**Kick-off: XY gantry kit for small CO2 laser cutters**

Builders of small CO2 laser cutters make their own frame, cabinet and bed, but struggle to build the motion and the beam path accurately. We will supply both as a kit: a two-axis gantry that carries the cutting head over still work, the optics that bring the beam to it, and supports for the laser tube. Volume is 300 kits a year.

**Motion**
- Travel: at least 180 mm left to right and 140 mm front to back.
- Speed and thrust: 900 mm/s with 30 N left to right; 500 mm/s with 60 N front to back.
- Payload at the nozzle: 0.5 kg.
- Commanded step: 0.02 mm or finer.
- A run into any end of travel at full speed must not bring metal against metal.

**Beam**
- Beam up to 8 mm in diameter.
- Every mirror trims at least 1.5 degrees each way, by hand.
- Focus adjusts by at least 15 mm, by hand.
- Laser tubes are 50 to 80 mm in diameter and weigh up to 4 kg. They lie behind the gantry and must be brought to beam height.

**Size and mass**
- The gantry, anywhere in its travel, stays within 650 mm wide, 520 mm deep and 220 mm high. Items that stand free behind it are not counted.
- The whole kit weighs 12 kg at most.

**Host machine (given)**
- Level bed that the builder can drill and tap to suit.
- 48 V supply and two stepper driver channels, 2.8 A a phase, 3,200 microsteps a turn.
- Controller, home switches, cable chain and beam enclosure.
- Cutting air at 1 bar through a 6 mm hose.

**Environment**
- Indoors, in smoke and fine dust from cutting.

Processes and suppliers are open.

The designer's answer:

**What the numbers ask for**

The front-to-back axis (Y) is the hard one for force, because it moves the whole beam. I estimate 5.6 kg moving with the payload, so 60 N gives 60 / 5.6 = 10.7 m/s². The left-to-right axis (X) is the hard one for speed. The host has only two driver channels, so each axis gets one motor.

**A beam carried at both ends**

A beam on a single rail at one side would save a module. But with rollers 55 mm apart and the head up to 275 mm away, 0.02 mm of play becomes 0.1 mm at the nozzle. I therefore carry the beam on two Y modules, 350 mm apart.

The modules leave 350 - 42 = 308 mm between them. The 104 mm X carriage travels 200 mm there, with 2 mm to spare at each side. On the Y modules, the 275 mm profile less a 104 mm carriage and two 7 mm bumpers leaves 157 mm.

Two Y motors would need a third driver. One motor instead drives both sides through a 12 mm cross shaft. At 3 N·m over the 350 mm between pulleys the steel twists 0.0067 rad, or 0.1 mm at the belt. When running, with half the thrust on the far side, it is about 0.02 mm. The two clamping couplings are rated 6 N·m, and slackening one lets the builder square the beam.

**Belts, with a 3 to 1 reduction**

A screw of 10 mm lead would have to turn at 5,400 rpm for 900 mm/s. A toothed belt of 5 mm pitch on 18 teeth moves 90 mm a turn.

The motors are NEMA 23 steppers of 1 N·m, and I count on a third of that at speed. Driving the pulley directly gives 333 / 14.3 = 23 N, too little for either axis, and a step of 90 / 3,200 = 0.028 mm, too coarse. A reduction from 18 to 54 teeth gives 69 N running, 209 N holding and 0.0094 mm a step.

The motors then turn at 1,000 rpm for Y and 1,800 rpm for X. A 2 to 1 stage would suit X better, at 1,200 rpm and 46 N. I accept the higher speed so that both axes share one reducer.

A motor in line on top of the X shaft would reach 156.5 + 33 + 51 = 240 mm, above the limit. The reducer folds it back instead: the X motor hangs behind the beam's right end and the Y motor lies above the right rear housing. A sliding motor plate, drawn out by a thumb screw, tightens the short belt.

**One module, used three times**

The profile is a 6063 extrusion, 42 x 46 mm, and the belt's return run passes through its hollow. Two hardened 6 mm rods are rolled into its lips, 32 mm apart. Extrusion is the natural way to a closed hollow 415 mm long, and the kits use about 290 m a year. Tapped steel bars in the base slots take the feet and risers.

Each carriage has four sealed U-groove rollers, two on fixed axles and two on eccentric bushes that take up the play. The head and payload, 1.3 kg at 46 mm from the rods, load the two rods with 12.8 x 46 / 32 = 18 N.

Each belt end is pushed sideways into a toothed slider. I allow 300 N there with pretension, so five teeth carry 60 N each. Two screws push the slider inward to tighten the belt and a third locks it.

Every pulley shaft runs in two sealed 6001 bearings, so dust stays out. Both seats of a housing are bored in one pass, which keeps them in line.

**Milled, turned and moulded pieces**

At 300 kits the housings, carriages, risers and plates are milled from 6061-T6 and anodised. Their pockets have rounded inner corners for the cutter. The feet are sawn from their own extrusion, then milled. Shafts are stainless 303, turned and ground, and pulleys are turned from toothed bar. Bumpers and tube straps are moulded silicone.

**Ends of travel**

Y ends on silicone bumpers, two at each module end. On X the carriage would reach the Y modules before its own bumpers, so a polyurethane buffer on each riser base stops it first. I estimate that the buffer gives 0.3 mm under 209 N and 1.5 mm in a full-speed crash, of the 2 mm available.

**Bringing the beam to the work**

Mirror 1 stands on a post behind the gantry, mirror 2 rides on the beam's left end and mirror 3 on the head. The path lies 157 mm above the bed. At that height a post of 112 mm would keep only 16 mm in its socket, so it is 132 mm long and keeps 36 mm. It can still drop 5 mm or rise 10 mm to meet mirror 2. Above the socket the post is 12 mm thick, and this shoulder ends the drop on the socket's top.

Each 25 mm mirror sits in a plate that rocks on a 5 mm ball. Two M4 x 0.5 adjusters stand 17 mm from the ball, at right angles, and one spring holds both on their seats. Two degrees takes 17 x tan 2° = 0.6 mm, or 1.2 turns. The retaining ring's 22.5 mm bore and 3.5 mm thickness pass a beam of √2 x (11.25 - 3.5) = 11 mm at 45 degrees.

The lens, of 63.5 mm focal length, sits in a tube that slides 20 mm in the head and is locked by a thumb screw.

Tubes lie in two vee saddles, each lifted by an M4 screw and a wheel, and carrying 20 N. Standing on the bed itself, the holders would leave a 50 mm tube 51 mm below the beam and an 80 mm tube 34 mm below it, even at the top of their travel. A milled spacer therefore lifts each holder by 52 mm. The axis of a 50 mm tube then reaches up to 158 mm and that of an 80 mm tube down to 155 mm, so both can be centred on the beam at 157 mm. Two M5 screws fix the spacer to the bed, then four M4 screws fix the holder to the spacer. Its steadiness under a 4 kg tube is to be tested.

**Leads and air**

The Y motor's lead stays still; the X motor's cable goes to the host's chain. Both plug into the motors. Air enters the nozzle by a push-in elbow. Home switches slide in the profiles' side slots.

**Assembly and service**

Rods and nut bars go into the profile first, then the carriage with its rollers, the housings, pulleys, shafts and bearings. The belt and sliders follow. The Y modules are joined by the cross shaft, the risers go on, then the X module, mirror 2 and the head.

The risers cover the lock screws of the Y eccentrics, so those rollers must be set beforehand, and resetting them means lifting the beam off. For a mirror change, two screws free cover, plate and adjusters together.

**Check against the brief**

- Travel: met, 200 x 157 mm.
- Speed and thrust: to be tested. 69 N covers X if its motor keeps a third of its torque at 1,800 rpm. Y has only 9 N over for losses, and its rotor alone takes more: it acts like ½ x 0.17 x 0.0175² x (3 / 0.0143)² = 1.1 kg at the belt, or 12 N at 10.7 m/s². Before release, the motor's torque curve must show 0.34 N·m plus losses at 1,000 rpm, or Y needs a stronger motor.
- Payload: roller loads are small; sag of the beam is to be tested.
- Step: met, 0.0094 mm. There are no encoders, so a stalled motor loses position unnoticed.
- End stops: to be tested; the X buffers have 0.5 mm in hand on paper. How far the Y bumpers give when 5.6 kg arrives at 500 mm/s is still to be worked out: after 6 mm the heads of the belt push screws meet the housing.
- Beam diameter: met, 11 mm.
- Mirror trim: met, 2 degrees each way.
- Focus: met, 20 mm.
- Tubes: met for height, 50 to 80 mm on the spacers, whose steadiness is to be tested. An 80 mm tube stretches its strap by about three quarters, so its life is to be tested.
- Size: met, about 570 mm wide, 460 mm deep with the motor lead, and 195 mm high.
- Mass: met by estimate, about 10.6 kg.
- Host supply: met, two motors at 2.8 A.
- Air: met, 6 mm hose.
- Dust: bearings and rollers are sealed, but the rods, belts and mirrors are open; to be tested, with how often the mirrors need cleaning.

design.py (build123d, millimetres) builds the pieces and their assembly, and ends with product, the parts list, where each made piece names the folder of its shop programs. Its other words: bodies: what moves as one, the first standing still; joins: how the copies of a body hold; joints: a tree, each at 0 in the pose drawn; holds_by: the pair that keeps a setting, or hand, or load; stops: copies that meet at the end of a range; couples: gears, screws, belts and cables; followers: pushed along until they touch; springs: their two ends; cables: drawn only; order: each copy with the way it comes from, and how far; show: about six seconds of the product at work; stands: false if it is held, hung or bolted down; mounted: what a wall, door or bench holds; comes_out: pulls right out; bends: pressed aside as the other moves; part_of: the larger machine; yearly: how many are made in a year; spec: the ratings, loads, sizes and flows of such a product; turn: leaves its place by turning; drives: what moves each axis; tools: tool points with their payload. Part 1 of 3:

FILE: design.py
import math

from build123d import *


# ---- Layout
Y_SPAN = 350  # between the two Y modules
Y_LENGTH, X_LENGTH = 275, 415  # of the profiles
FOOT_H, FOOT_Y = 50, 97
X_MIDDLE = 13.5  # the X profile overhangs further on the motor's side
Y_CARRIAGE, X_CARRIAGE = 38, -7  # where the carriages stand on their profiles
X_STROKE = 200  # between the X stops; at this length the carriage would meet the Y modules before its own bumpers
BEAM_AHEAD, BEAM_UP = 87, 21.5  # the laser beam, from the back and the centre line of the X module
# Mirror 1 and the tube holders are bolted to the bed behind the gantry: mirror 1 in line with mirror 2, at the height of the beam,
# and the holders in line with mirror 1, on spacers from which their range centres tubes of 50 to 80.
POST_AT, HOLDER_X, HOLDER_Y = (-260, 257.5), 58, 264

# ---- Module: x along it, y across, z up from its base
WIDTH, PROFILE_H = 42, 46
ROD_D, ROD_Y, ROD_Z, ROD_OUT = 6, 16, 41, 3
CHANNEL_W, CHANNEL_Z = 21.4, 38  # the belt's upper run lies in it
SLOT_Y, SLOT_LIP, SLOT_DEEP = 14.5, 2, 8  # T-slots in the base
NUT_BAR_W, NUT_BAR_T, NUT_BAR_SHORT = 7, 3, 0.6  # a tapped bar fills each of them from housing to housing
FLUTES, FLUTE_Z, FLUTE_PITCH, FLUTE_W, FLUTE_DEEP = 7, 12, 1.8, 1.4, 0.15  # fine grooves along both sides
SENSOR_Z, SENSOR_LIP, SENSOR_DEEP, SENSOR_X = 28, 1.2, 3.6, 6  # T-slots in the sides, for M2.5 nuts
PORTS = [(-7, 5.5), (7, 5.5), (0, 33)]  # the screws that hold a housing
PORT_DEEP, HOUSING_WALL, HOUSING_SEAT, INNER_SEAT = 15, 9, 30, 5
HOUSING_L, HOUSING_H, AXLE_X, AXLE_Z = 48, 53, 27, 30
RIBS, RIB_T, RIB_PITCH, RIB_H, RIB_GROOVE, RIB_START = 7, 1.6, 3.6, 2, 1.5, 10
RIB_W = (RIBS - 1) * RIB_PITCH + RIB_T
BEARING_D, BEARING_W, SHAFT_D = 28, 8, 12  # 6001, its outer ring sliding in an H7 bore
SEAT_D, SEAT_EDGE, BEARING_FIT, SLIP = 14, 0.3, 0.01, 0.02  # the line pulley's seat; journals are m5, seats and free ends g6
CAP_D, CAP_T, CAP_SCREW_R, CAP_SCREWS, CAP_RECESS, CAP_EDGE, CAP_RELIEF = 33, 3, 17.5, (0, 120, 240), 21, 0.3, 0.4
MOUNT_SQUARE, SCALLOP, LEAD_IN = 29, 0.5, 0.4
COVER_SCREW_Y, COVER_SCREW_Z, COVER_SEAT = 17, (4.5, 49), 2
BUMPER_Y, BUMPER_Z, BUMPER_D, BUMPER_L, STEM_D, STEM_L, BARB = 17, 49.7, 7, 7, 3.5, 5, 0.2
LINE_KEY = dict(shaft=SEAT_D, width=5, length=16, seat=3, way=2.3)  # DIN 6885
REDUCER_KEY = dict(shaft=SHAFT_D, width=4, length=10, seat=2.5, way=1.8)  # DIN 6885
PRESS, KNURL, PLAY = 0.02, 0.08, 0.06  # on the diameter
EDGE, RELIEF, END_FLOAT = 0.6, 2, 0.2  # chamfers; the groove behind a thread; the end play of a shaft, and of its pulley
CARRIAGE_L, CARRIAGE_W, CARRIAGE_Z, CARRIAGE_TOP = 104, 88, 34, 58.5
CARRIAGE_HOLE_PITCH, CARRIAGE_HOLE_Y = 29, 35.5
ROLLER_X, ROLLER_Y, ROLLER_D, ROLLER_W, ROLLER_BORE, ECCENTRIC, PIN_HEAD, PIN_STUD = 27.5, 30, 24, 11, 8, 0.6, 2, 22  # LFR50/8-6
JOURNAL, JOURNAL_R, STUD_NECK, PIN_HEX = ROLLER_W - 0.2, (ROLLER_BORE - SLIP) / 2, 3.8, 10
ECCENTRIC_SEAT, ANCHOR_SEAT, LAND = 4.5, 3.2, 0.6
SPIGOT_D, SPIGOT_L = 6, 3  # an eccentric bush turns on it in the carriage
ANCHOR_X, ANCHOR_L, ANCHOR_Z, ANCHOR_TOP, ANCHOR_SCREW_Y, PUSH_Y = 44, 8, 46.5, 52.5, 12.5, 6.3
PUSH_Z = (ANCHOR_Z + ANCHOR_TOP) / 2
JAW_X, JAW_TEETH, JAW_Z, JAW_SLIT, JAW_TOP, JAW_GROOVE, SLIDER_END, SLIDER_W = 9, 5, 39, 1.7, 46.3, 3.3, 38, 20.4
LEDGE_Z, WING_W, WING_PLAY, SIDE_PLAY = 49.5, 24.6, 0.1, 0.4  # the sliders' wings run on two ledges in the carriage
FOOT_SCREW_X, FOOT_FLANGE, FOOT_WINDOW = 33, 5, 12

# ---- Belts, ISO 13050: pitch, width, land and back from the pitch line, tooth diameter; the pulley groove's diameter, depth, flank angle and tip radius
LINE_BELT = dict(pitch=5, width=15, land=0.572, back=1.168, tooth=3, groove=3.1, depth=2.16, flank=6, tip=0.5)  # HTD 5M
REDUCER_BELT = dict(pitch=3, width=12, land=0.381, back=0.799, tooth=1.75, groove=1.85, depth=1.28, flank=8, tip=0.3)  # HTD 3M
LINE_TEETH, LARGE_TEETH, MOTOR_TEETH = 18, 54, 18
LINE_R = LINE_TEETH * LINE_BELT["pitch"] / math.tau
SHOULDER = WIDTH / 2 - CAP_T - BEARING_W - END_FLOAT / 2  # each bearing is pressed up to it
LINE_HUB, LINE_FACE = SHOULDER - END_FLOAT / 2, LINE_BELT["width"] / 2 + 0.7
LINE_FLANGE, LARGE_FLANGE, FLANGE_PRESS = (22, 32), (47, 57), 0.08  # seat and rim
LINE_LOCK, LARGE_LOCK, LOCK_L = 4 * 360 / LINE_TEETH, 15.5 * 360 / LARGE_TEETH, 4  # the pulleys' set screws: in a tooth space, and through a window
FIRST_TOOTH = JAW_X + LINE_BELT["pitch"] / 2

# ---- Reducer: origin on the housing's side, x toward the motor, z along the shafts
CENTRES, REDUCER_TEETH = 62.1, 79
MOTOR_S, MOTOR_L, MOTOR_FRONT, MOTOR_REAR, MOTOR_FLANGE = 56.4, 51, 8, 12, 5
MOTOR_PITCH, MOTOR_PILOT, MOTOR_SHAFT_D, MOTOR_SHAFT_L, MOTOR_FLAT, MOTOR_FLAT_L = 47.14, 38.1, 8, 21, 3.5, 15  # NEMA 23
PLATE_W, PLATE_T, PLATE_BED, PLATE_END, SLACK = 57, 10, 4, 91.5, 2
LUG_X, LUG_T, TENSION_Z, MOUNT_SEAT = 93.5, 4, 6.9, 4.2
PULLEY_Z, PULLEY_FACE, FLANGE_T, LARGE_TOP, LARGE_HUB, MOTOR_HUB, MOTOR_HUB_Z, SET_SCREW_Z = 11, 13, 1, 28, 11.5, 6.8, 3, 7.6
FACE_LOW, FACE_MIDDLE, FACE_HIGH = (PULLEY_Z + FLANGE_T + k * PULLEY_FACE / 2 for k in range(3))
CAGE_ROOF = 3
CAGE_TOP, CAGE_R, CAGE_POSTS, CAGE_LUG, CAGE_LUG_TOP, CAGE_SEAT = 30, 29.5, [(36, -10), (36, 10)], (80, 0), 20, 2
WINDOWS = 8
COUPLING_D, COUPLING_L, COUPLING_HUB, COUPLING_X = 32, 33, 14.5, (-130.5, 105)
SHAFT_BACK, SHAFT_GAP = 18.5, 2.5  # a shaft's end behind its pulley's middle, and short of a coupling's middle
LEFT_SHAFT = Y_SPAN / 2 + COUPLING_X[0] - SHAFT_GAP
RIGHT_SHAFT = Y_SPAN / 2 - COUPLING_X[1] - SHAFT_GAP
CROSS_SHAFT = COUPLING_X[1] - COUPLING_X[0] - 2 * SHAFT_GAP

# ---- Risers: origin on the Y carriage's top, x along the beam
RISER_BASE_T, RISER_FRONT, RISER_W, RISER_H, RISER_WALL, RISER_WINDOW = 6, -19.5, 70, 43, 6, 41
RISER_FEET = [(x, y) for x in (-27.75, 27.75) for y in (-9, 20)]
RISER_SCREW_X, RISER_BASE_L, RISER_BACK, RISER_KNEE, RISER_CORNER = 15, 101, 43, 28, 4
STOP_D, STOP_L, STOP_STUD = 10, 5, 6  # hard polyurethane: it gives 0.3 under the drive's peak and 1.5 in a crash at full speed, of the 2 left to the Y housings
STOP_X, STOP_Y = (Y_SPAN - X_STROKE - CARRIAGE_L) / 2 - STOP_L, -58.7  # a lug under the beam carries the X stop

# ---- Mirror mounts: the mirror's frame has z out of its back
# The plate rocks on a ball behind the mirror's middle, so that the two adjusters tilt it about axes at right angles. A spring in the corner between them
# levers it over their tips, which stand on the body, and so holds the ball in the cover. Cover, plate, spring and set adjusters lift off as one.
MIRROR_D, MIRROR_T, MIRROR_Z, MIRROR_CLEAR = 25, 3, 2.1, 22.5
MIRROR_THREAD, MIRROR_PITCH, MIRROR_THREAD_L, MIRROR_RING_T = 26, 1, 4.2, 3.5
MOUNT_S, BODY_LEG, BODY_FLAT, BODY_AXIS, BEAM_BORE, BODY_HOLE = 38, 30, 2, 17.5, 19, (5.5, 14.5)
TRIM_R, TRIM_GAP, TRIM_PLATE_T, TAB_W, TAB_R, TAB_PLAY, CELL_D, EAR_R = 17, 1.3, 8, 9, 21, 1.1, 29.5, 4.2
CELL_Z, PLATE_TOP, CELL_ROOM, CELL_ROOM_DEEP = MIRROR_Z - MIRROR_RING_T, TRIM_GAP + TRIM_PLATE_T, 31.2, 2.4
BALL_D, BALL_IN, BALL_BOSS, BALL_BOSS_Z, TIP_R, VEE_DEEP, VEE_END = 5, 3.2, 8, 9.9, 1.5, 1.3, 17.5
MIRROR_COVER_T, MIRROR_COVER_ROOM, MIRROR_SCREW, MIRROR_SCREW_SEAT = 15, 11, 14, 11
MIRROR_SCREW_HOLE = 2.7  # ISO 273 fine: its two screws locate the cover, and with it the ball
MIRROR_COVER_CORNER = 1  # the corners inside the cover are rounded to clear the fillets of the plate
SPRING_AT, SPRING_D, SPRING_WIRE, SPRING_COILS, SPRING_FOOT, SPRING_TOP, SPRING_FREE = (12.5, 12.5), 6, 0.8, 6, 3, 13, 14.5
SPRING_FITTED = SPRING_TOP - SPRING_FOOT
KEY_SLOT_W, KEY_SLOT_DEEP = 2.2, 0.8  # in the rings that retain mirrors and lens
ADJUSTER_L, TIP_L, KNOB_L, STUB_D, STUB_L, LOCK_NUT_L = 22, 2.2, 13, 3, 7, 10
COVER_RECESS, SPRING_SEAT = 1.2, SPRING_D + 0.6
TRIM, TRIM_PITCH = 2, 0.5  # degrees each way; the adjusters' thread
BRACKET_T, POST_HOLE, MIRROR_TURNS = 5, 11, (-90, -90, 0)
POST_D, POST_Z, POST_TOP, SOCKET_H, SOCKET_D, SOCKET_LOCK, LOCK_ANGLE = 10, 6, 138, 42, 22, 35, 35
POST_L, POST_STUD, BASE_D, BASE_T, WAIST_D, WAIST_TOP = POST_TOP - POST_Z, 9, 38, 6, 16, 26
POST_UPPER_D, POST_DROP = 12, 5  # the post drops until its shoulder meets the socket
SOCKET_RELIEF = dict(shaft=POST_D, width=6, way=0.4)  # the lock screw wedges the post on its two edges

# ---- Head: origin on the lens axis, under the mirror's body
HEAD_W, HEAD_RIGHT, HEAD_H, HEAD_LOCK_Z = 36, 16.5, 45, -26
LINK_T, LINK_SCREWS, HEAD_SCREWS = 3, [(-8.5, -4.5), (8.5, -4.5)], [(13, -12), (13, -26)]
HEAD_BAR_T, HEAD_BAR_W, WEB_T, WEB_Z, HEAD_RECESS = 5, 14, 4, (-30, -8.7), 0.8
HEAD_FLUTES, HEAD_FLUTE_W, HEAD_FLUTE_DEEP = (-10, -7, 7, 10), 1.6, 0.3
TUBE_D, TUBE_L, BARREL_D, BARREL_L, BARREL_FLAT, BARREL_FLAT_L, FOCUS_GAP, FOCUS = 22, 44, 27, 16, 12, 4, 1, 20
LENS_D, LENS_T, LENS_CURVE, LENS_DEEP, LENS_THREAD, RING_T = 20, 2, 89, 13.5, 22, 5
LENS_PITCH, LENS_THREAD_L, LENS_CORE_L, LENS_CLEAR, RING_NECK, RING_THREAD = 1, 10.3, 11.8, 17, 20.6, 5.5
CUSHION_CORD, CUSHION_FITTED, RETAINER_T = 2, 1.7, 3.5  # an O-ring and a retainer of its own hold a lens with an edge of 1.7 to 2.7
NOZZLE_L, NOZZLE_D, BAND, AIR_Z, AIR_FLAT, AIR_TURN, ORIFICE = 43, 30, (-23, -11), -17, 13.5, 35, 2.5
NOZZLE_STEPS = [(16, -22), (10, -31), (6, -36)]  # drilled one behind the other

# ---- Tube holders: x across the laser tube
HOLDER_W, HOLDER_T, STAND_H, STAND_BASE, SADDLE_Z, SADDLE_H, GUIDE_BORE = 60, 10, 52, 6, 57, 20, 6.1
HOLDER_BASE, SPACER_H, SPACER_FOOT, SPACER_BOLT = 25, 52, 43, 37
GUIDE_X, GUIDE_D, GUIDE_L, GUIDE_IN, WHEEL_Z, WHEEL_T, HOLDER_LOCK_Z, STUD_Z, LIFT_SEAT = 19.5, 6, 40, 8, 40, 6, 45, 14, 4.5
STRAP_T, STRAP_W, STRAP_SLOT, STRAP_PAD, STRAP_BOW, STRAP_HOOK = 3, 20, 13, 42, 22, STUD_Z - 3
STRAP_L = 120  # from hook to hook: a tube of 50 stretches it by a tenth, one of 80 by three quarters

X, Y, Z = Vector(1, 0, 0), Vector(0, 1, 0), Vector(0, 0, 1)
UP, DOWN = (Align.CENTER, Align.CENTER, Align.MIN), (Align.CENTER, Align.CENTER, Align.MAX)
CUT, BOTH = Mode.SUBTRACT, (-1, 1)
CLEAR = {3: 3.4, 4: 4.5, 5: 5.5}  # ISO 273
SUNK_HEAD, SUNK = {3: 6.72, 5: 11.2}, 0.1  # ISO 10642, and how far an M5 head lies under its face
HEAD_ROOM = 7.5  # for an M4 cap screw


# ---- Features

def block(x, y, z, mode=Mode.ADD):
    """A box between limits; a single number is a width about the middle."""
    spans = [s if isinstance(s, tuple) else (-s / 2, s / 2) for s in (x, y, z)]
    with Locations(tuple((a + b) / 2 for a, b in spans)):
        Box(*(abs(b - a) for a, b in spans), mode=mode)


def holes(points, out, d, depth, counterbore=None, countersink=None):
    """Holes from points on a face that looks along out; counterbore is (diameter, depth), countersink a diameter at 90 degrees."""
    with Locations(*[Plane(Vector(p), z_dir=out).location for p in points]):
        Cylinder(d / 2, depth, align=DOWN, mode=CUT)
        if counterbore:
            Cylinder(counterbore[0] / 2, counterbore[1], align=DOWN, mode=CUT)
        if countersink:
            Cone(d / 2, countersink / 2, (countersink - d) / 2, align=DOWN, mode=CUT)


def outline(points, mode=Mode.ADD):
    """A polygon in the open sketch; a third number rounds that corner."""
    if sum(a[0] * b[1] - b[0] * a[1] for a, b in zip(points, points[1:] + points[:1])) < 0:
        points = points[::-1]
    face = Face(Wire.make_polygon([p[:2] for p in points]))
    for x, y, radius in (p for p in points if len(p) > 2):
        face = face.fillet_2d(radius, [face.vertices().sort_by_distance((x, y, 0))[0]])
    add(face, mode=mode)


def both_sides(half):
    """The points of one side, followed by their mirror image across the second axis."""
    return half + [(-p[0], *p[1:]) for p in half[::-1] if p[0]]


def turned(points, mode=Mode.ADD):
    """Revolves (radius, z) points about Z."""
    with BuildSketch(Plane.XZ) as section:
        outline(points)
    revolve(section.sketch, Axis.Z, mode=mode)


def polar(radius, degrees, centre=(0, 0)):
    return centre[0] + radius * math.cos(math.radians(degrees)), centre[1] + radius * math.sin(math.radians(degrees))


def radial(degrees):
    return Vector(polar(1, degrees))


def stud(shoulder, end):
    """The outline of an M5 stud with its relief."""
    return [(STUD_NECK / 2, shoulder), (STUD_NECK / 2, shoulder + RELIEF), (2.5, shoulder + RELIEF), (2.5, end - EDGE), (2.5 - EDGE, end), (0, end)]


def keyseat(middle, key):
    with BuildSketch(Plane((key["shaft"] / 2, 0, middle), x_dir=Z, z_dir=X)) as seat:
        SlotOverall(key["length"], key["width"])
    extrude(seat.sketch, -key["seat"], mode=CUT)


def keyway(key, z):
    block((0, key["shaft"] / 2 + key["way"]), key["width"], z, CUT)


def pulley_radius(teeth, belt):
    return teeth * belt["pitch"] / math.tau - belt["land"]


def toothed_bar(teeth, belt):
    """The section of the bar that a pulley is cut from: round grooves with flared flanks and rounded tips."""
    rim, bottom = pulley_radius(teeth, belt), belt["groove"] / 2
    apex = rim - belt["depth"] + bottom - bottom / math.sin(math.radians(belt["flank"]))
    with BuildSketch(mode=Mode.PRIVATE) as one_pitch:
        Circle(rim)
        outline([(0, 0), *[polar(2 * rim, side * 180 / teeth) for side in BOTH]], Mode.INTERSECT)
        outline([(apex, 0, bottom), *[polar(rim + 0.5 - apex, side * belt["flank"], (apex, 0)) for side in BOTH]], CUT)
        fillet(one_pitch.vertices().group_by(Axis.X)[-1], belt["tip"])
    edges = [edge for edge in one_pitch.edges() if edge.center().length > 0.6 * rim]
    return Face(Wire([edge.rotate(Axis.Z, 360 * k / teeth) for k in range(teeth) for edge in edges]))


def pulley_flange(seat, rim):
    """A ring that is pressed on a pulley; its face at z = 0 falls away toward the rim and leads the belt in."""
    bore = (seat - FLANGE_PRESS) / 2
    with BuildPart() as part:
        turned([(bore, 0.2), (bore + 0.2, 0), (rim / 2 - 2, 0), (rim / 2, 0.3), (rim / 2, FLANGE_T), (bore, FLANGE_T)])
    return part.part


def slotted_ring(thread, bore, thick):
    """A threaded ring that retains a mirror or a lens; a flat key turns it by the slots in its face at z = 0."""
    rim = thread / 2
    with BuildPart() as part:
        turned([(bore / 2, 0), (rim - LEAD_IN, 0), (rim, LEAD_IN), (rim, thick - LEAD_IN), (rim - LEAD_IN, thick), (bore / 2, thick)])
        block(thread + 1, KEY_SLOT_W, (0, KEY_SLOT_DEEP), CUT)
    return part.part


def windows(inner, outer, spoke, radius):
    """A ring of windows between spokes."""
    half = math.radians(180 / WINDOWS)
    with BuildSketch() as ring:
        with PolarLocations(0, WINDOWS):
            outline([(x, side * (x * math.tan(half) - spoke / 2 / math.cos(half)), radius) for x, side in ((inner, -1), (outer, -1), (outer, 1), (inner, 1))])
    return ring.sketch


# ---- Modules

def profile_section():
    # The extrusion
    side, lip, rail = WIDTH / 2, WIDTH / 2 - SENSOR_LIP, 17.3
    t_slot = [(-2.2, 0), (-2.2, SLOT_LIP), (-3.7, SLOT_LIP), (-3.7, 5.8), (-2.2, SLOT_DEEP), (2.2, SLOT_DEEP), (3.7, 5.8), (3.7, SLOT_LIP), (2.2, SLOT_LIP), (2.2, 0)]
    sensor = [(side, -1.4), (lip, -1.4), (lip, -2.6), (side - SENSOR_DEEP, -2.6), (side - SENSOR_DEEP, 2.6), (lip, 2.6), (lip, 1.4), (side, 1.4)]
    flutes = [(side - FLUTE_DEEP * (i == 0), FLUTE_Z + k * FLUTE_PITCH + i * FLUTE_W / 2) for k in range(FLUTES) for i in (-1, 0, 1)]
    with BuildSketch() as section:
        outline(both_sides([*[(SLOT_Y + y, z) for y, z in t_slot], (side, 0, 0.6), *flutes, *[(y, SENSOR_Z + z) for y, z in sensor], (side, 33.2, 1), (rail, 33.2, 1),
                            (rail, PROFILE_H, 2), (CHANNEL_W / 2, PROFILE_H, 2), (CHANNEL_W / 2, CHANNEL_Z)]))
        outline(both_sides([(3.2, 2, 0.8), (3.2, SLOT_DEEP + 2, 1.8), (19, SLOT_DEEP + 2, 1), (19, 23.4, 1), (15.4, 23.4, 1), (15.4, 36, 1.4), (3.8, 36, 1), (3.8, PORTS[2][1] - 3.8, 3.5)]), CUT)
        with Locations(*[(k * ROD_Y, ROD_Z) for k in BOTH]):
            Circle(ROD_D / 2, mode=CUT)  # its lips are rolled onto the rod
    return section.sketch


def profile(length):
    with BuildPart() as part:
        extrude(Plane.YZ * profile_section(), length / 2, both=True)
        for end in BOTH:
            holes([(end * length / 2, y, z) for y, z in PORTS], end * X, 4, PORT_DEEP)
    return part.part


def make_y_profile():
    return profile(Y_LENGTH)


def make_x_profile():
    return profile(X_LENGTH)


def nut_bar(length, screws):
    # The housings at both ends keep its threads under the screws
    with BuildPart() as part:
        block(length - NUT_BAR_SHORT, NUT_BAR_W, NUT_BAR_T)
        holes([(x, 0, -NUT_BAR_T / 2) for x in screws], -Z, 4, NUT_BAR_T)
    return part.part


def make_y_nut_bar():
    return nut_bar(Y_LENGTH, [i * FOOT_Y + k * FOOT_SCREW_X for i in BOTH for k in BOTH])


def make_x_nut_bar():
    return nut_bar(X_LENGTH, [i * Y_SPAN / 2 + k * RISER_SCREW_X - X_MIDDLE for i in BOTH for k in BOTH])


def bar(d, start, end):
    """A round bar along z with a lead-in at each end."""
    turned([(0, start), (d / 2 - 0.5, start), (d / 2, start + 0.5), (d / 2, end - 0.5), (d / 2 - 0.5, end), (0, end)])


def make_y_rod():
    with BuildPart() as part:
        bar(ROD_D, -Y_LENGTH / 2 - ROD_OUT, Y_LENGTH / 2 + ROD_OUT)
    return part.part


def make_x_rod():
    with BuildPart() as part:
        bar(ROD_D, -X_LENGTH / 2 - ROD_OUT, X_LENGTH / 2 + ROD_OUT)
    return part.part


def make_end_housing():
    top = HOUSING_H + RIB_H
    with BuildPart() as part:
        block((0, HOUSING_L), WIDTH, (0, HOUSING_H))
        chamfer(part.edges().filter_by(Axis.X).group_by(Axis.Z)[-1], EDGE)
        with BuildSketch(Plane.XY.offset(HOUSING_H)):
            outline([(RIB_START, -RIB_W / 2, 0.8), (HOUSING_L, -RIB_W / 2), (HOUSING_L, RIB_W / 2), (RIB_START, RIB_W / 2, 0.8)])
        extrude(amount=RIB_H)
        with BuildSketch(Plane.XY.offset(top)):
            with Locations((HOUSING_L - 16, 0)), GridLocations(0, RIB_PITCH, 1, RIBS - 1):
                SlotOverall(41, RIB_PITCH - RIB_T)
        extrude(amount=-RIB_GROOVE, mode=CUT)
        # pulley room, belt ways, screw and rod holes
        with BuildSketch(Plane.YZ.offset(HOUSING_L)):
            with Locations((0, AXLE_Z)):
                RectangleRounded(21, 37, 4.2)
        extrude(amount=HOUSING_WALL - HOUSING_L, mode=CUT)
        with BuildSketch(Plane.YZ):
            with Locations(*[(0, AXLE_Z + run * 13.6) for run in BOTH]):
                RectangleRounded(19, 6.4, 2.1)
        extrude(amount=HOUSING_WALL, mode=CUT)
        holes([(HOUSING_L, y, z) for y, z in PORTS[:2]], X, CLEAR[4], HOUSING_L, counterbore=(HEAD_ROOM, HOUSING_L - HOUSING_SEAT))
        holes([(HOUSING_WALL, *PORTS[2])], X, CLEAR[4], HOUSING_WALL, counterbore=(HEAD_ROOM, HOUSING_WALL - INNER_SEAT))
        holes([(0, side * ROD_Y, ROD_Z) for side in BOTH], -X, ROD_D + 0.5, ROD_OUT + 1)
        holes([(0, side * BUMPER_Y, BUMPER_Z) for side in BOTH], -X, STEM_D, STEM_L + 1)
        holes([(HOUSING_L, side * COVER_SCREW_Y, z) for side in BOTH for z in COVER_SCREW_Z], X, 3, 9.5)
        for side in BOTH:
            face = side * WIDTH / 2
            holes([(AXLE_X, face, AXLE_Z)], side * Y, CAP_D, CAP_T)
            holes([(AXLE_X, face - side * CAP_T, AXLE_Z)], side * Y, BEARING_D, BEARING_W, countersink=BEARING_D + 2 * LEAD_IN)
            holes([(x, face, z) for x, z in (polar(CAP_SCREW_R, a + 90, (AXLE_X, AXLE_Z)) for a in CAP_SCREWS)], side * Y, 3, 9.5, countersink=SUNK_HEAD[3])
            holes([(AXLE_X + i * MOUNT_SQUARE / 2, face, AXLE_Z + k * MOUNT_SQUARE / 2) for i in BOTH for k in BOTH], side * Y, 4, 8.5, countersink=4 + 2 * LEAD_IN)
            with BuildSketch(Plane.XZ.offset(-face)):  # lets a nut into the profile's side slot
                with Locations((0, SENSOR_Z)):
                    RectangleRounded(10, 5.2, 1.1)
            extrude(amount=side * SENSOR_DEEP, mode=CUT)
            holes([(-1, face, 17.5)], side * Y, 15, SCALLOP)
    return part.part


def make_bearing_cap():
    rim = CAP_D / 2 - 0.1
    with BuildPart() as part:  # it bears on the outer ring only
        turned([(7, CAP_RELIEF), (12, CAP_RELIEF), (12, 0), (rim, 0), (rim, CAP_T - CAP_EDGE), (rim - CAP_EDGE, CAP_T), (CAP_RECESS / 2, CAP_T),
                (CAP_RECESS / 2, CAP_T - 1), (7, CAP_T - 1)])
        holes([(*polar(CAP_SCREW_R, a), CAP_T) for a in CAP_SCREWS], Z, CLEAR[3], CAP_T, countersink=SUNK_HEAD[3])
    return part.part


def make_end_cover():
    top = HOUSING_H + RIB_H
    with BuildPart() as part:
        with BuildSketch(Plane.XZ):
            with BuildLine():
                Polyline((3, HOUSING_H), (0, HOUSING_H), (0, 0), (3, 0))
                ThreePointArc((3, 0), (6.5, HOUSING_H / 2), (3, HOUSING_H))
            make_face()
        extrude(amount=WIDTH / 2, both=True)
        for k in range(RIBS):
            with BuildSketch(Plane.XZ.offset(k * RIB_PITCH - RIB_W / 2)):
                outline([(0, 17), (5, 17), (8, 24), (8, 48), (3, top), (0, top)])
            extrude(amount=RIB_T)
        screws = [(side * COVER_SCREW_Y, z) for side in BOTH for z in COVER_SCREW_Z]
        with BuildSketch(Plane.YZ.offset(COVER_SEAT)):
            with Locations(*[(y + math.copysign(4, y), z + math.copysign(4, z - AXLE_Z)) for y, z in screws]):
                RectangleRounded(16, 16, 3.2)
        extrude(amount=8, mode=CUT)
        holes([(COVER_SEAT, y, z) for y, z in screws], X, CLEAR[3], COVER_SEAT)
    return part.part


def make_bumper():
    stem = STEM_D / 2 + 0.2  # barbed, and squeezed in its hole
    with BuildPart() as part:
        turned([(0, -STEM_L), (stem - 0.4, -STEM_L), (stem + BARB, 1.5 - STEM_L), (stem, 1.8 - STEM_L), (stem, 0), (BUMPER_D / 2, 0), (BUMPER_D / 2, BUMPER_L, 2.5), (0, BUMPER_L)])
    return part.part


def make_line_pulley():
    # Inside the housing, between the bearings' inner rings; its set screw is reached from the cover's end
    teeth, bore, seat = pulley_radius(LINE_TEETH, LINE_BELT), SEAT_D / 2, LINE_FLANGE[0] / 2
    half = [(bore, LINE_HUB - LEAD_IN), (bore + LEAD_IN, LINE_HUB), (8.5, LINE_HUB), (8.5, LINE_FACE + FLANGE_T), (seat, LINE_FACE + FLANGE_T), (seat, LINE_FACE), (teeth + 0.2, LINE_FACE)]
    with BuildPart() as part:
        extrude(toothed_bar(LINE_TEETH, LINE_BELT), LINE_HUB, both=True)
        turned(half + [(r, -z) for r, z in half[::-1]], Mode.INTERSECT)
        keyway(LINE_KEY, 2 * LINE_HUB)
        holes([radial(LINE_LOCK) * teeth], radial(LINE_LOCK), 3, teeth - bore + 1)
    return part.part


def make_line_flange():
    return pulley_flange(*LINE_FLANGE)


def pulley_shaft(back=SHAFT_BACK, front=SHAFT_BACK):
    """The pulley's seat, whose ends are the bearings' shoulders, a journal on each side, and a free end where the shaft runs on."""
    seat, journal, free = (SEAT_D - SLIP) / 2, (SHAFT_D + BEARING_FIT) / 2, (SHAFT_D - SLIP) / 2

    def side(end):
        tip, step = (free, [(journal, SHAFT_BACK), (free, SHAFT_BACK)]) if end > SHAFT_BACK else (journal, [])
        return [(seat, SHOULDER - SEAT_EDGE), (seat - SEAT_EDGE, SHOULDER), (journal, SHOULDER), *step, (tip, end - 0.5), (tip - 0.5, end), (0, end)]

    turned([(r, -z) for r, z in side(back)[::-1]] + side(front))


def make_idler_shaft():
    with BuildPart() as part:
        pulley_shaft()
    return part.part


REDUCER_KEY_Z = WIDTH / 2 + FACE_MIDDLE


def make_left_shaft():
    with BuildPart() as part:
        pulley_shaft(back=LEFT_SHAFT)
        keyseat(0, LINE_KEY)
    return part.part


def drive_shaft(end):
    with BuildPart() as part:
        pulley_shaft(front=end)
        keyseat(0, LINE_KEY)
        keyseat(REDUCER_KEY_Z, REDUCER_KEY)
    return part.part


def make_right_shaft():
    return drive_shaft(RIGHT_SHAFT)


def make_x_shaft():
    return drive_shaft(WIDTH / 2 + LARGE_TOP)


def make_cross_shaft():
    with BuildPart() as part:
        bar(SHAFT_D, 0, CROSS_SHAFT)
    return part.part


def make_carriage():
    seat = ROD_Z + ROLLER_W / 2
    rollers = [(i * ROLLER_X, k * ROLLER_Y) for i in BOTH for k in BOTH]
    with BuildPart() as part:
        with BuildSketch(Plane.XY.offset(CARRIAGE_Z)):
            RectangleRounded(CARRIAGE_L, CARRIAGE_W, 4)
        extrude(amount=CARRIAGE_TOP - CARRIAGE_Z)
        chamfer(part.edges().group_by(Axis.Z)[-1], EDGE)
        with BuildSketch(Plane.XY.offset(CARRIAGE_Z)):  # room for the profile and the rollers
            Rectangle(CARRIAGE_L, WIDTH - 2)
            with Locations(*rollers):
                Circle(ROLLER_D / 2 + 0.8)
        extrude(amount=seat + 1 - CARRIAGE_Z, mode=CUT)
        with Locations(*[(x, y, seat) for x, y in rollers]):
            Cylinder(6, 1, align=UP)
        with BuildSketch(Plane.XY.offset(CARRIAGE_Z)):  # room for the belt's sliders and anchors
            Rectangle(CARRIAGE_L, SLIDER_W + SIDE_PLAY)
            with Locations(*[(end * (ANCHOR_X + 10), 0) for end in BOTH]):
                RectangleRounded(36, 32.4, 3.2)
        extrude(amount=ANCHOR_TOP - CARRIAGE_Z, mode=CUT)
        block(CARRIAGE_L, WING_W + SIDE_PLAY, (LEDGE_Z, ANCHOR_TOP), CUT)
        for side in BOTH:
            block(CARRIAGE_L, (side * ANCHOR_SCREW_Y - 4.2, side * ANCHOR_SCREW_Y + 4.2), (CARRIAGE_TOP - LAND, CARRIAGE_TOP), CUT)
        holes([(i * ANCHOR_X, k * ANCHOR_SCREW_Y, CARRIAGE_TOP) for i in BOTH for k in BOTH], Z, CLEAR[4], CARRIAGE_TOP - ANCHOR_TOP, counterbore=(HEAD_ROOM, ANCHOR_SEAT))
        holes([((i - 1.5) * CARRIAGE_HOLE_PITCH, k * CARRIAGE_HOLE_Y, CARRIAGE_TOP) for i in range(4) for k in BOTH], Z, 5, 9.5, countersink=5 + 2 * LEAD_IN)
        holes([(x, y, CARRIAGE_TOP) for x, y in rollers if y < 0], Z, 5, CARRIAGE_TOP - seat)
        holes([(x, y, CARRIAGE_TOP) for x, y in rollers if y > 0], Z, CLEAR[4], CARRIAGE_TOP - seat, counterbore=(13, ECCENTRIC_SEAT))
        holes([(x, y, seat) for x, y in rollers if y > 0], -Z, SPIGOT_D, SPIGOT_L + 1, countersink=SPIGOT_D + 2 * LEAD_IN)
    return part.part


def roller_pin(top):
    # A hexagon for a socket from below, and the journal of a roller
    turned([(0, -PIN_HEAD), (6, -PIN_HEAD), (6, 0), (JOURNAL_R, 0), (JOURNAL_R, JOURNAL - LEAD_IN), (JOURNAL_R - LEAD_IN, JOURNAL), *top])
    with BuildSketch() as flats:
        Circle(7)
        RegularPolygon(PIN_HEX / 2, 6, major_radius=False, mode=CUT)
    extrude(flats.sketch, -PIN_HEAD, mode=CUT)


def make_roller_axle():
    with BuildPart() as part:
        roller_pin(stud(JOURNAL, PIN_STUD))
    return part.part


def make_eccentric_bush():
    top = ROLLER_W + SPIGOT_L
    with BuildPart() as part:
        roller_pin([(JOURNAL_R - LEAD_IN, top), (0, top)])
        with BuildSketch(Plane.XY.offset(JOURNAL)):  # the spigot, on the screw's axis
            with Locations((-ECCENTRIC, 0)):
                Circle(ROLLER_BORE)
                Circle((SPIGOT_D - PLAY) / 2, mode=CUT)
        extrude(amount=top - JOURNAL, mode=CUT)
        holes([(-ECCENTRIC, 0, top)], Z, 4, top + PIN_HEAD)
    return part.part


def make_belt_anchor():
    with BuildPart() as part:
        block((ANCHOR_X - ANCHOR_L / 2, ANCHOR_X + ANCHOR_L / 2), 32, (ANCHOR_Z, ANCHOR_TOP))
        holes([(ANCHOR_X, side * ANCHOR_SCREW_Y, ANCHOR_TOP) for side in BOTH], Z, 4, ANCHOR_TOP - ANCHOR_Z)
        holes([(ANCHOR_X + ANCHOR_L / 2, side * PUSH_Y, PUSH_Z) for side in BOTH], X, 3, ANCHOR_L)
        holes([(ANCHOR_X + ANCHOR_L / 2, 0, PUSH_Z)], X, CLEAR[3], ANCHOR_L)
    return part.part


def make_belt_slider():
    # Five teeth of the belt's end are pushed into its slit from the side. Its wings keep it level; two screws push it inward to tighten the belt, a third locks it
    land, edge, end = AXLE_Z + LINE_R - LINE_BELT["land"], LINE_BELT["width"] / 2, JAW_X + JAW_TEETH * LINE_BELT["pitch"]
    side, wing, floor, roof = SLIDER_W / 2, WING_W / 2, land - LINE_BELT["depth"], land + JAW_SLIT
    with BuildPart() as part:
        with BuildSketch(Plane.YZ.offset(JAW_X)):
            outline(both_sides([(side, JAW_TOP), (side, LEDGE_Z + WING_PLAY), (wing, LEDGE_Z + WING_PLAY), (wing, ANCHOR_TOP - WING_PLAY)]))
        extrude(amount=SLIDER_END - JAW_X)
        block((JAW_X, end), (-side, edge), (JAW_Z, JAW_TOP))
        block((JAW_X, end), (-edge, edge), (land, roof), CUT)
        with BuildSketch(Plane.XZ):
            with Locations(*[(FIRST_TOOTH + k * LINE_BELT["pitch"], floor) for k in range(JAW_TEETH)]):
                RectangleRounded(JAW_GROOVE, roof - floor - 0.1, LINE_BELT["groove"] / 2, align=(Align.CENTER, Align.MIN))
        extrude(amount=edge, both=True, mode=CUT)
        holes([(SLIDER_END, 0, PUSH_Z)], X, 3, 11)
    return part.part


FOOT_SLOPE = [(-32, 0), (-WIDTH / 2, 35)]


def foot_section():
    with BuildSketch() as section:
        outline(both_sides([(41, 0), (41, FOOT_FLANGE), (25, FOOT_FLANGE, 4.2), (25, FOOT_H - FOOT_FLANGE, 4.2), (37.5, FOOT_H - FOOT_FLANGE), (37.5, FOOT_H)]))
    return section.sketch


def make_foot():
    flange, side = FOOT_FLANGE, WIDTH / 2
    with BuildPart() as part:
        extrude(Plane.XZ * foot_section(), 40, both=True)
        with BuildSketch(Plane.YZ):
            outline([(side, 0), (side, FOOT_H), (-side, FOOT_H), *FOOT_SLOPE[::-1]])
        extrude(amount=41, both=True, mode=Mode.INTERSECT)
        with BuildSketch():
            with Locations(*[(end * 31, -32) for end in BOTH]):
                Rectangle(20, 15)
        extrude(amount=flange)
        with BuildSketch():
            outline(both_sides([(41, side, 4), (41, -39.5, 4), (21, -39.5, 3), (21, FOOT_SLOPE[0][0])]))
        extrude(amount=FOOT_H, mode=Mode.INTERSECT)
        with BuildSketch():
            RectangleRounded(40, 32, 6.5)
        extrude(amount=FOOT_H, mode=CUT)
        with BuildSketch(Plane.XZ.offset(side)):
            with Locations((0, FOOT_SLOPE[1][1])):
                RectangleRounded(40, 11, 2.1, align=(Align.CENTER, Align.MIN))
        extrude(amount=-FOOT_WINDOW, mode=CUT)
        screws = [(i * FOOT_SCREW_X, k * SLOT_Y) for i in BOTH for k in BOTH]
        holes([(x, y, FOOT_H) for x, y in screws], Z, CLEAR[4], flange + 1)
        holes([(x, y, flange + 1) for x, y in screws + [(end * 35.5, -34) for end in BOTH]], Z, CLEAR[5], flange + 1)
        holes([(i * 15, side, 25 + k * 15) for i in BOTH for k in BOTH], Y, 5, 8)
    return part.part


RISER_BASE_SCREWS = [(i * CARRIAGE_HOLE_Y, k * 1.5 * CARRIAGE_HOLE_PITCH) for k in BOTH for i in BOTH]


def make_riser_base():
    end = RISER_BASE_L / 2
    with BuildPart() as part:
        with BuildSketch():
            outline(both_sides([(STOP_X, STOP_Y - STOP_D / 2, 1.5), (STOP_X, -end, 3.2), (42.5, -end, 5), (42.5, end, 5), (RISER_WINDOW / 2, end, 3),
                                (RISER_WINDOW / 2, RISER_FRONT + RISER_WALL, 4.2)]))
        extrude(amount=RISER_BASE_T)
        for side in BOTH:
            holes([(side * STOP_X, STOP_Y, RISER_BASE_T / 2)], side * X, 3, STOP_STUD + 3)
        holes([(x, y, RISER_BASE_T) for x, y in RISER_BASE_SCREWS if y > 0], Z, CLEAR[5], RISER_BASE_T)
        holes([(x, y, RISER_BASE_T) for x, y in RISER_BASE_SCREWS if y < 0], Z, CLEAR[5], RISER_BASE_T, countersink=SUNK_HEAD[5] + 2 * SUNK)
        holes([(x, y, 0) for x, y in RISER_FEET], -Z, CLEAR[5], RISER_BASE_T, countersink=SUNK_HEAD[5] + 2 * SUNK)
    return part.part


RISER_SCREWS = [(i * RISER_SCREW_X, WIDTH / 2 + k * SLOT_Y) for i in BOTH for k in BOTH]


def make_riser():
    """y runs back from the face that the X module is screwed to."""
    with BuildPart() as part:
        with BuildSketch(Plane.YZ):
            outline([(0, 0), (55, 0), (55, 5), (RISER_BACK, RISER_KNEE), (RISER_BACK, RISER_H), (0, RISER_H)])
            with Locations((18, 26.5)):
                RectangleRounded(19, 14, 2.1, mode=CUT)
        extrude(amount=RISER_W / 2, both=True)
        fillet(part.edges().filter_by(Axis.Z).group_by(Axis.Y)[0], RISER_CORNER)
        with BuildSketch(Plane.XY.offset(RISER_KNEE)):  # the rear corners, above the slope
            with Locations((0, RISER_BACK)):
                Rectangle(RISER_W + 2, RISER_BACK)
            RectangleRounded(RISER_W, 2 * RISER_BACK, RISER_CORNER, mode=CUT)
        extrude(amount=RISER_H, mode=CUT)
        with BuildSketch():  # the window between the cheeks
            with Locations((0, RISER_WALL + 13)):
                RectangleRounded(RISER_WINDOW, 26, 3.2)
        extrude(amount=RISER_H, mode=CUT)
        with BuildSketch():  # open behind, under the top bar
            with Locations((0, 45)):
                Rectangle(RISER_WINDOW, 50)
        extrude(amount=RISER_H - 4, mode=CUT)
        with BuildSketch():
            with Locations((0, 48)):
                RectangleRounded(RISER_WINDOW, 20, 3.2)
        extrude(amount=RISER_H, mode=CUT)
        holes([(x, 0, z) for x, z in RISER_SCREWS], -Y, CLEAR[4], RISER_WALL + 1)
        holes([(i * 30, y, RISER_H) for i in BOTH for y in (5.5, 37.5)], Z, 5, 8, countersink=5 + 2 * LEAD_IN)
        holes([(x, y - RISER_FRONT, 0) for x, y in RISER_FEET], -Z, 5, 13)
    return part.part


# ---- Reducers

MOTOR_HOLES = [(CENTRES + i * MOTOR_PITCH / 2, k * MOTOR_PITCH / 2) for i in BOTH for k in BOTH]
MOUNT_HOLES = [(i * MOUNT_SQUARE / 2, k * MOUNT_SQUARE / 2) for i in BOTH for k in BOTH]


def along_x(half):
    """The points of one side, followed by their mirror image across the first axis."""
    return half + [(p[0], -p[1], *p[2:]) for p in half[::-1] if p[1]]


def make_reducer_plate():
    side = PLATE_W / 2
    with BuildPart() as part:
        with BuildSketch() as plan:
            Circle(27)
            outline(along_x([(0, 24), (20, 24, 4.2), (24.5, side), (PLATE_END, side, 3), (PLATE_END, 14, 4.2), (LUG_X + LUG_T, 10), (LUG_X + LUG_T, 0)]))
            fillet([v for v in plan.vertices() if 11 < v.X < 14], 4.2)
        extrude(amount=PLATE_T)
        Cylinder(CAP_RECESS / 2 - 0.05, 0.8, align=DOWN)  # centres it in the bearing cap
        with BuildSketch(Plane.XY.offset(PLATE_BED)):  # the motor plate slides on this bed
            outline(along_x([(40.5, 0), (40.5, 14.5, 3), (31, 14.5, 3.2), (31, side + 1), (LUG_X, side + 1), (LUG_X, 0)]))
            with Locations(CAGE_LUG):
                Circle(3, mode=CUT)
        extrude(amount=PLATE_T, mode=CUT)
        with BuildSketch():
            with Locations((CENTRES, 0)):
                SlotCenterToCenter(2 * SLACK, MOTOR_PILOT + 0.1)
        extrude(amount=1.8, mode=CUT)
        with BuildSketch():
            with Locations((CENTRES, 0)):
                SlotCenterToCenter(2 * SLACK, 23)
            with Locations(*MOTOR_HOLES):
                SlotCenterToCenter(2 * SLACK, 5.4)
        extrude(amount=PLATE_T, mode=CUT)
        holes([(0, 0, PLATE_T)], Z, 14, PLATE_T + 1)
        holes([(x, y, PLATE_T) for x, y in MOUNT_HOLES], Z, CLEAR[4], PLATE_T, counterbore=(HEAD_ROOM, MOUNT_SEAT))
        holes([(x, y, PLATE_T) for x, y in (*CAGE_POSTS, CAGE_LUG)], Z, 3, PLATE_T)
        holes([(LUG_X + LUG_T, 0, TENSION_Z)], X, CLEAR[3], LUG_T)
    return part.part


def make_motor_plate():
    thick = PLATE_T - PLATE_BED - 0.2
    with BuildPart() as part:
        with BuildSketch(Plane.XY.offset(PLATE_BED)):
            outline(along_x([(33.5, PLATE_W / 2, 2), (PLATE_END, PLATE_W / 2, 3)]))
            with Locations((CENTRES, 0)):
                SlotCenterToCenter(7.4, 39, mode=CUT)
            with Locations((45, 0)):
                Rectangle(30, 30, mode=CUT)
        extrude(amount=thick)
        holes([(x, y, PLATE_BED + thick) for x, y in MOTOR_HOLES], Z, 5, thick)
        holes([(PLATE_END, 0, TENSION_Z)], X, 3, 8)
        holes([(CENTRES, PLATE_W / 2, SET_SCREW_Z)], Y, 2.2, PLATE_W / 2)  # lets a key reach the motor pulley's set screws
    return part.part


def make_reducer_cage():
    roof, start = CAGE_TOP - CAGE_ROOF, 22
    lean = math.degrees(math.asin((LARGE_TEETH - MOTOR_TEETH) * REDUCER_BELT["pitch"] / math.tau / CENTRES))

    def flank(radius, back):
        """A point beside the belt's run, radius from the motor's axis and back toward the large pulley."""
        return polar(back, 180 - lean, polar(radius, 90 - lean, (CENTRES, 0)))

    with BuildPart() as part:
        with BuildSketch(Plane.XY.offset(PLATE_T)) as plan:
            Circle(CAGE_R)
            with Locations((CENTRES, 0)):
                Circle(14.8)
            outline(along_x([(0, 25.5), (start, 25.5), (31, 24.6), flank(14.8, 35), flank(14.8, 0)]))
            with Locations(*[(x, side * y) for x, y in (flank(15.2, 2 + 9 * k) for k in range(4)) for side in BOTH]):
                Circle(2.6, mode=CUT)
            fillet([v for v in plan.vertices() if 13 < v.X < 16], 12)
        extrude(amount=CAGE_TOP - PLATE_T)
        with BuildSketch(Plane.XY.offset(PLATE_T)):
            with Locations((CAGE_LUG[0] - 2, 0)):
                SlotCenterToCenter(4, 7.2)
        extrude(amount=CAGE_LUG_TOP - PLATE_T)
        with BuildSketch(Plane.XY.offset(PLATE_T)):  # room for the belt, open round the large pulley
            with Locations((start - 30, 0)):
                Rectangle(60, 70)
            Circle(CAGE_R - 0.3)
            with Locations((CENTRES, 0)):
                Circle(11.5)
            outline(along_x([flank(11.5, 48), flank(11.5, 0)]))
            with Locations(*CAGE_POSTS):
                Circle(3.3, mode=CUT)
        extrude(amount=roof - PLATE_T, mode=CUT)
        extrude(Plane.XY.offset(roof) * windows(13, 23.5, 5.6, 1.6), CAGE_ROOF, mode=CUT)
        with BuildSketch(Plane.XY.offset(roof)):
            Circle(10)
            outline(along_x([(35.5, 3.5, 2.1), (43, 9, 2.1), (51, 7, 2.1)]))
            outline(along_x([(56, 5.5, 2.1), (69, 2.6, 2.1)]))
        extrude(amount=CAGE_ROOF, mode=CUT)
        holes([(x, y, CAGE_TOP) for x, y in CAGE_POSTS], Z, CLEAR[3], CAGE_TOP, counterbore=(6, CAGE_SEAT))
        holes([(*CAGE_LUG, CAGE_LUG_TOP)], Z, CLEAR[3], CAGE_LUG_TOP)
    return part.part


def make_large_pulley():
    teeth, bore, seat, top = pulley_radius(LARGE_TEETH, REDUCER_BELT), SHAFT_D / 2, LARGE_FLANGE[0] / 2, FACE_HIGH + FLANGE_T
    out, middle = radial(LARGE_LOCK), Z * FACE_MIDDLE
    with BuildPart() as part:
        extrude(toothed_bar(LARGE_TEETH, REDUCER_BELT), LARGE_TOP, dir=Z)
        turned([(bore + LEAD_IN, PULLEY_Z), (seat, PULLEY_Z), (seat, FACE_LOW), (teeth + 0.2, FACE_LOW), (teeth + 0.2, FACE_HIGH), (seat, FACE_HIGH), (seat, top),
                (9.3, top), (9.3, LARGE_TOP), (bore, LARGE_TOP), (bore, PULLEY_Z + LEAD_IN)], Mode.INTERSECT)
        extrude(Plane.XY.offset(PULLEY_Z) * Rot(0, 0, LARGE_LOCK) * windows(LARGE_HUB, 21, 4, 2.1), LARGE_TOP, mode=CUT)
        keyway(REDUCER_KEY, (PULLEY_Z, LARGE_TOP))
        holes([middle + out * teeth], out, CLEAR[3], 6)  # the set screw's way in, under the belt
        holes([middle + out * LARGE_HUB], out, 3, LARGE_HUB - bore + 1)
    return part.part


def make_large_flange():
    return pulley_flange(*LARGE_FLANGE)


def make_motor_pulley():
    # It has no flange, so that it enters the belt endwise; the large pulley's flanges guide the belt
    teeth, bore, top = pulley_radius(MOTOR_TEETH, REDUCER_BELT), MOTOR_SHAFT_D / 2, FACE_HIGH + FLANGE_T
    with BuildPart() as part:
        extrude(toothed_bar(MOTOR_TEETH, REDUCER_BELT), top, dir=Z)
        turned([(bore + LEAD_IN, MOTOR_HUB_Z), (MOTOR_HUB, MOTOR_HUB_Z), (MOTOR_HUB, PULLEY_Z), (teeth + 0.2, PULLEY_Z), (teeth + 0.2, top - EDGE - 0.2), (teeth - EDGE, top),
                (bore, top), (bore, MOTOR_HUB_Z + LEAD_IN)], Mode.INTERSECT)
        for out in (X, Y):
            holes([out * MOTOR_HUB + Z * SET_SCREW_Z], out, 3, MOTOR_HUB - bore + 1)
    return part.part


# ---- Mirrors

# A body's origin is where the two beams meet; one comes along +x, the other leaves along -y.
SLANT = Plane(((BODY_LEG + BODY_FLAT) / 2 - BODY_AXIS,) * 2 + (0,), x_dir=(-1, 1, 0), z_dir=(1, 1, 0))
PIVOT = Vector(0, 0, PLATE_TOP - BALL_IN + BALL_D / 2)
BALL_SEAT = BALL_D * math.sqrt(2) - 2 * (BALL_BOSS_Z - PIVOT.Z)  # the mouth of its cone
TIP_SUNK = VEE_DEEP - TIP_R * (math.sqrt(2) - 1)  # of the adjuster that stands in the vee

def mirror_body():
    corner, far, flat = -BODY_AXIS, BODY_LEG - BODY_AXIS, BODY_FLAT - BODY_AXIS
    with BuildSketch() as plan:
        outline([(corner, corner, 2), (far, corner), (far, flat), (flat, far), (corner, far)])
    extrude(plan.sketch, MOUNT_S / 2, both=True)
    holes([(corner, 0, 0)], -X, BEAM_BORE, BODY_LEG)
    holes([(0, corner, 0)], -Y, BEAM_BORE, BODY_LEG)
    holes([(corner, corner + BODY_HOLE[0], side * BODY_HOLE[1]) for side in BOTH], -X, 3, 7.5)
    holes([SLANT.from_local_coords((i * MIRROR_SCREW, k * MIRROR_SCREW, 0)) for i in BOTH for k in BOTH], SLANT.z_dir, 2.5, 12)
    holes([SLANT.origin], SLANT.z_dir, CELL_ROOM, CELL_ROOM_DEEP)
    with BuildSketch(Plane(SLANT.origin, x_dir=SLANT.z_dir, z_dir=SLANT.y_dir)) as vee:  # one adjuster's tip stands in it and keeps the plate from turning
        outline([(0, -VEE_DEEP), (0, VEE_DEEP), (-VEE_DEEP, 0)])
    extrude(vee.sketch, VEE_END, both=True, mode=CUT)
    with Locations(*[SLANT.location * Pos(0, side * VEE_END) for side in BOTH]):
        Cone(0, VEE_DEEP, VEE_DEEP, align=DOWN, mode=CUT)


def make_mirror_body():
    with BuildPart() as part:
        mirror_body()
        for side in BOTH:
            holes([(POST_HOLE - BODY_AXIS, POST_HOLE - BODY_AXIS, side * MOUNT_S / 2)], side * Z, 5, MOUNT_S / 2 - 2)
    return part.part


def make_head_mirror_body():
    with BuildPart() as part:
        mirror_body()
    return part.part


def cross(disc, width, reach, ear, radius):
    """Four arms on a disc, with an ear for the spring between two of them."""
    corner = SPRING_AT[0] + ear
    with BuildSketch() as plan:
        Circle(disc / 2)
        Rectangle(2 * reach, width)
        Rectangle(width, 2 * reach)
        outline([(0, 0), (corner, 0), (corner, corner, ear), (0, corner)])
        fillet([v for v in plan.vertices() if math.hypot(v.X, v.Y) < corner + 1], radius)
    return plan.sketch


def make_mirror_plate():
    # The mirror goes in from the front and lies on the floor of its cell; the ball is pressed into the back
    with BuildPart() as part:
        extrude(Plane.XY.offset(TRIM_GAP) * cross(CELL_D, TAB_W, TAB_R, EAR_R, 1.6), TRIM_PLATE_T)
        with Locations((0, 0, CELL_Z)):
            Cylinder(CELL_D / 2, TRIM_GAP - CELL_Z, align=UP)
        holes([(0, 0, CELL_Z)], -Z, MIRROR_D + 0.1, MIRROR_RING_T + MIRROR_T)
        holes([(0, 0, CELL_Z)], -Z, MIRROR_THREAD, MIRROR_THREAD_L)
        holes([(TRIM_R, 0, PLATE_TOP), (0, TRIM_R, PLATE_TOP)], Z, 4, TRIM_PLATE_T)
        holes([(*SPRING_AT, PLATE_TOP)], Z, SPRING_SEAT, PLATE_TOP - SPRING_FOOT)
        holes([(0, 0, PLATE_TOP)], Z, BALL_D - PRESS, BALL_IN, countersink=BALL_D + LEAD_IN)
    return part.part


def make_mirror_ring():
    # M26 x 1
    return slotted_ring(MIRROR_THREAD, MIRROR_CLEAR, MIRROR_RING_T)


def make_mirror_cover():
    with BuildPart() as part:
        block(MOUNT_S, MOUNT_S, (0, MIRROR_COVER_T))
        chamfer(part.edges().filter_by(Axis.Z), 1.5)
        chamfer(part.edges().group_by(Axis.Z)[-1], EDGE)
        extrude(cross(32, TAB_W + 2 * TAB_PLAY, MOUNT_S, EAR_R + TAB_PLAY, MIRROR_COVER_CORNER), MIRROR_COVER_ROOM, mode=CUT)
        with Locations((0, 0, BALL_BOSS_Z)):  # the ball's seat
            Cylinder(BALL_BOSS / 2, MIRROR_COVER_ROOM - BALL_BOSS_Z, align=UP)
            Cone(BALL_SEAT / 2, 0, BALL_SEAT / 2, align=UP, mode=CUT)
        with BuildSketch():  # open over the two adjusters
            with PolarLocations(TRIM_R + 5, 2, angular_range=180):
                RectangleRounded(19, TAB_W + 2 * TAB_PLAY, 3.2)
        extrude(amount=MIRROR_COVER_T, mode=CUT)
        with BuildSketch(Plane.XY.offset(MIRROR_COVER_T)):
            with Locations((-MIRROR_SCREW, 0)):
                SlotCenterToCenter(2 * MIRROR_SCREW, 5.4, rotation=90)
        extrude(amount=-COVER_RECESS, mode=CUT)
        holes([(-MIRROR_SCREW, side * MIRROR_SCREW, MIRROR_COVER_T) for side in BOTH], Z, MIRROR_SCREW_HOLE, MIRROR_COVER_T, counterbore=(5, MIRROR_COVER_T - MIRROR_SCREW_SEAT))
        holes([(*SPRING_AT, MIRROR_COVER_ROOM)], -Z, SPRING_SEAT, SPRING_TOP - MIRROR_COVER_ROOM)
    return part.part


def make_mirror_spring():
    with BuildPart() as part:
        Cylinder(SPRING_D / 2, SPRING_FITTED, align=UP)
        Cylinder(SPRING_D / 2 - SPRING_WIRE, SPRING_FITTED, align=UP, mode=CUT)
    return part.part


def make_adjuster():
    """M4 x 0.5; its round tip bears on the mirror's body, and its knurled stub bites into the knob."""
    stub, end = (STUB_D + KNURL) / 2, ADJUSTER_L + STUB_L
    with BuildPart() as part:
        turned([(0, 0), (TIP_R, 0, TIP_R - 0.02), (TIP_R, TIP_L - 0.5), (2, TIP_L), (2, ADJUSTER_L), (stub, ADJUSTER_L), (stub, end - 0.4), (stub - 0.4, end), (0, end)])
    return part.part


def make_adjuster_knob():
    with BuildPart() as part:  # knurled
        turned([(0, STUB_L + 1.5), (STUB_D / 2, STUB_L + 1.5), (STUB_D / 2, 0), (4, 0), (4, 3.5), (5, 4.5), (5, KNOB_L - 0.8), (4.2, KNOB_L), (0, KNOB_L)])
    return part.part


def make_lock_nut():
    with BuildPart() as part:  # knurled
        turned([(2, 0), (3.25, 0), (3.25, 7), (5.6, 7), (6, 7.4), (6, LOCK_NUT_L - 0.4), (5.6, LOCK_NUT_L), (2, LOCK_NUT_L)])
    return part.part


def make_mirror_bracket():
    """In the end cover's frame; it forks round the ribs and reaches out to the beam."""
    beam, screw = (-BEAM_UP, BEAM_AHEAD), COVER_SCREW_Z[1]
    fixing = [(beam[0] + side * BODY_HOLE[1], beam[1] - BODY_AXIS + BODY_HOLE[0]) for side in BOTH]
    low, high = beam[0] + MOUNT_S / 2, beam[0] - MOUNT_S / 2
    with BuildPart() as part:
        with BuildSketch(Plane.YZ.offset(COVER_SEAT)):
            outline([(21, screw - 3.7), (21, 61, 3), (low, 79, 3), (low, 84, 2), (high, 84, 2), (high, 70, 3), (-21, 58, 3.2), (-21, screw - 3.7),
                     (-13.3, screw - 3.7, 3.4), (-13.3, 56.5, 2.1), (13.3, 56.5, 2.1), (13.3, screw - 3.7, 3.4)])
            with Locations(beam):
                Circle(BEAM_BORE / 2 + 0.5, mode=CUT)
            with Locations((-2, 62.5)):
                SlotOverall(28, 4.4, mode=CUT)
            with Locations((-17, 69.5)):
                SlotOverall(22, 4.4, mode=CUT)
        extrude(amount=BRACKET_T)
        holes([(COVER_SEAT + BRACKET_T, y, z) for y, z in fixing + [(side * COVER_SCREW_Y, screw) for side in BOTH]], X, CLEAR[3], BRACKET_T)
    return part.part


def make_post_base():
    rim, waist, socket_r = BASE_D / 2, WAIST_D / 2, SOCKET_D / 2
    with BuildPart() as part:
        turned([(0, 0), (rim, 0), (rim, BASE_T - EDGE), (rim - EDGE, BASE_T), (waist, BASE_T, 2), (waist, WAIST_TOP - socket_r + waist), (socket_r, WAIST_TOP),
                (socket_r, SOCKET_H - EDGE), (socket_r - EDGE, SOCKET_H), (0, SOCKET_H)])
        holes([(0, 0, SOCKET_H)], Z, POST_D, SOCKET_H, countersink=POST_D + 2 * LEAD_IN)
        holes([(*polar(14.5, a), BASE_T) for a in range(10, 360, 90)], Z, CLEAR[4], BASE_T)
        holes([(-socket_r, 0, SOCKET_LOCK)], -X, 4, socket_r - 2)
        keyway(SOCKET_RELIEF, (0, SOCKET_H))
    return part.part


def make_mirror_post():
    side, upper, shoulder = (POST_D - PLAY) / 2, POST_UPPER_D / 2, SOCKET_H + POST_DROP - POST_Z
    with BuildPart() as part:
        turned([(0, 0), (side - 0.5, 0), (side, 0.5), (side, shoulder), (upper, shoulder), (upper, POST_L), *stud(POST_L, POST_L + POST_STUD)])
    return part.part


# ---- Head

HEAD_BACK = BEAM_AHEAD - CARRIAGE_TOP  # from the lens axis to the carriage's face
HEAD_DROP = BEAM_UP - BODY_AXIS  # from the head's origin down to the carriage's centre line
HEAD_BAR_SCREWS = [(-CARRIAGE_HOLE_PITCH / 2, side * CARRIAGE_HOLE_Y - HEAD_DROP) for side in BOTH]
BODY_SCREWS = [(side * BODY_HOLE[1], BODY_HOLE[0]) for side in BOTH]
HEAD_CONE = [(BARREL_D / 2, -41), (26, -28.5)]
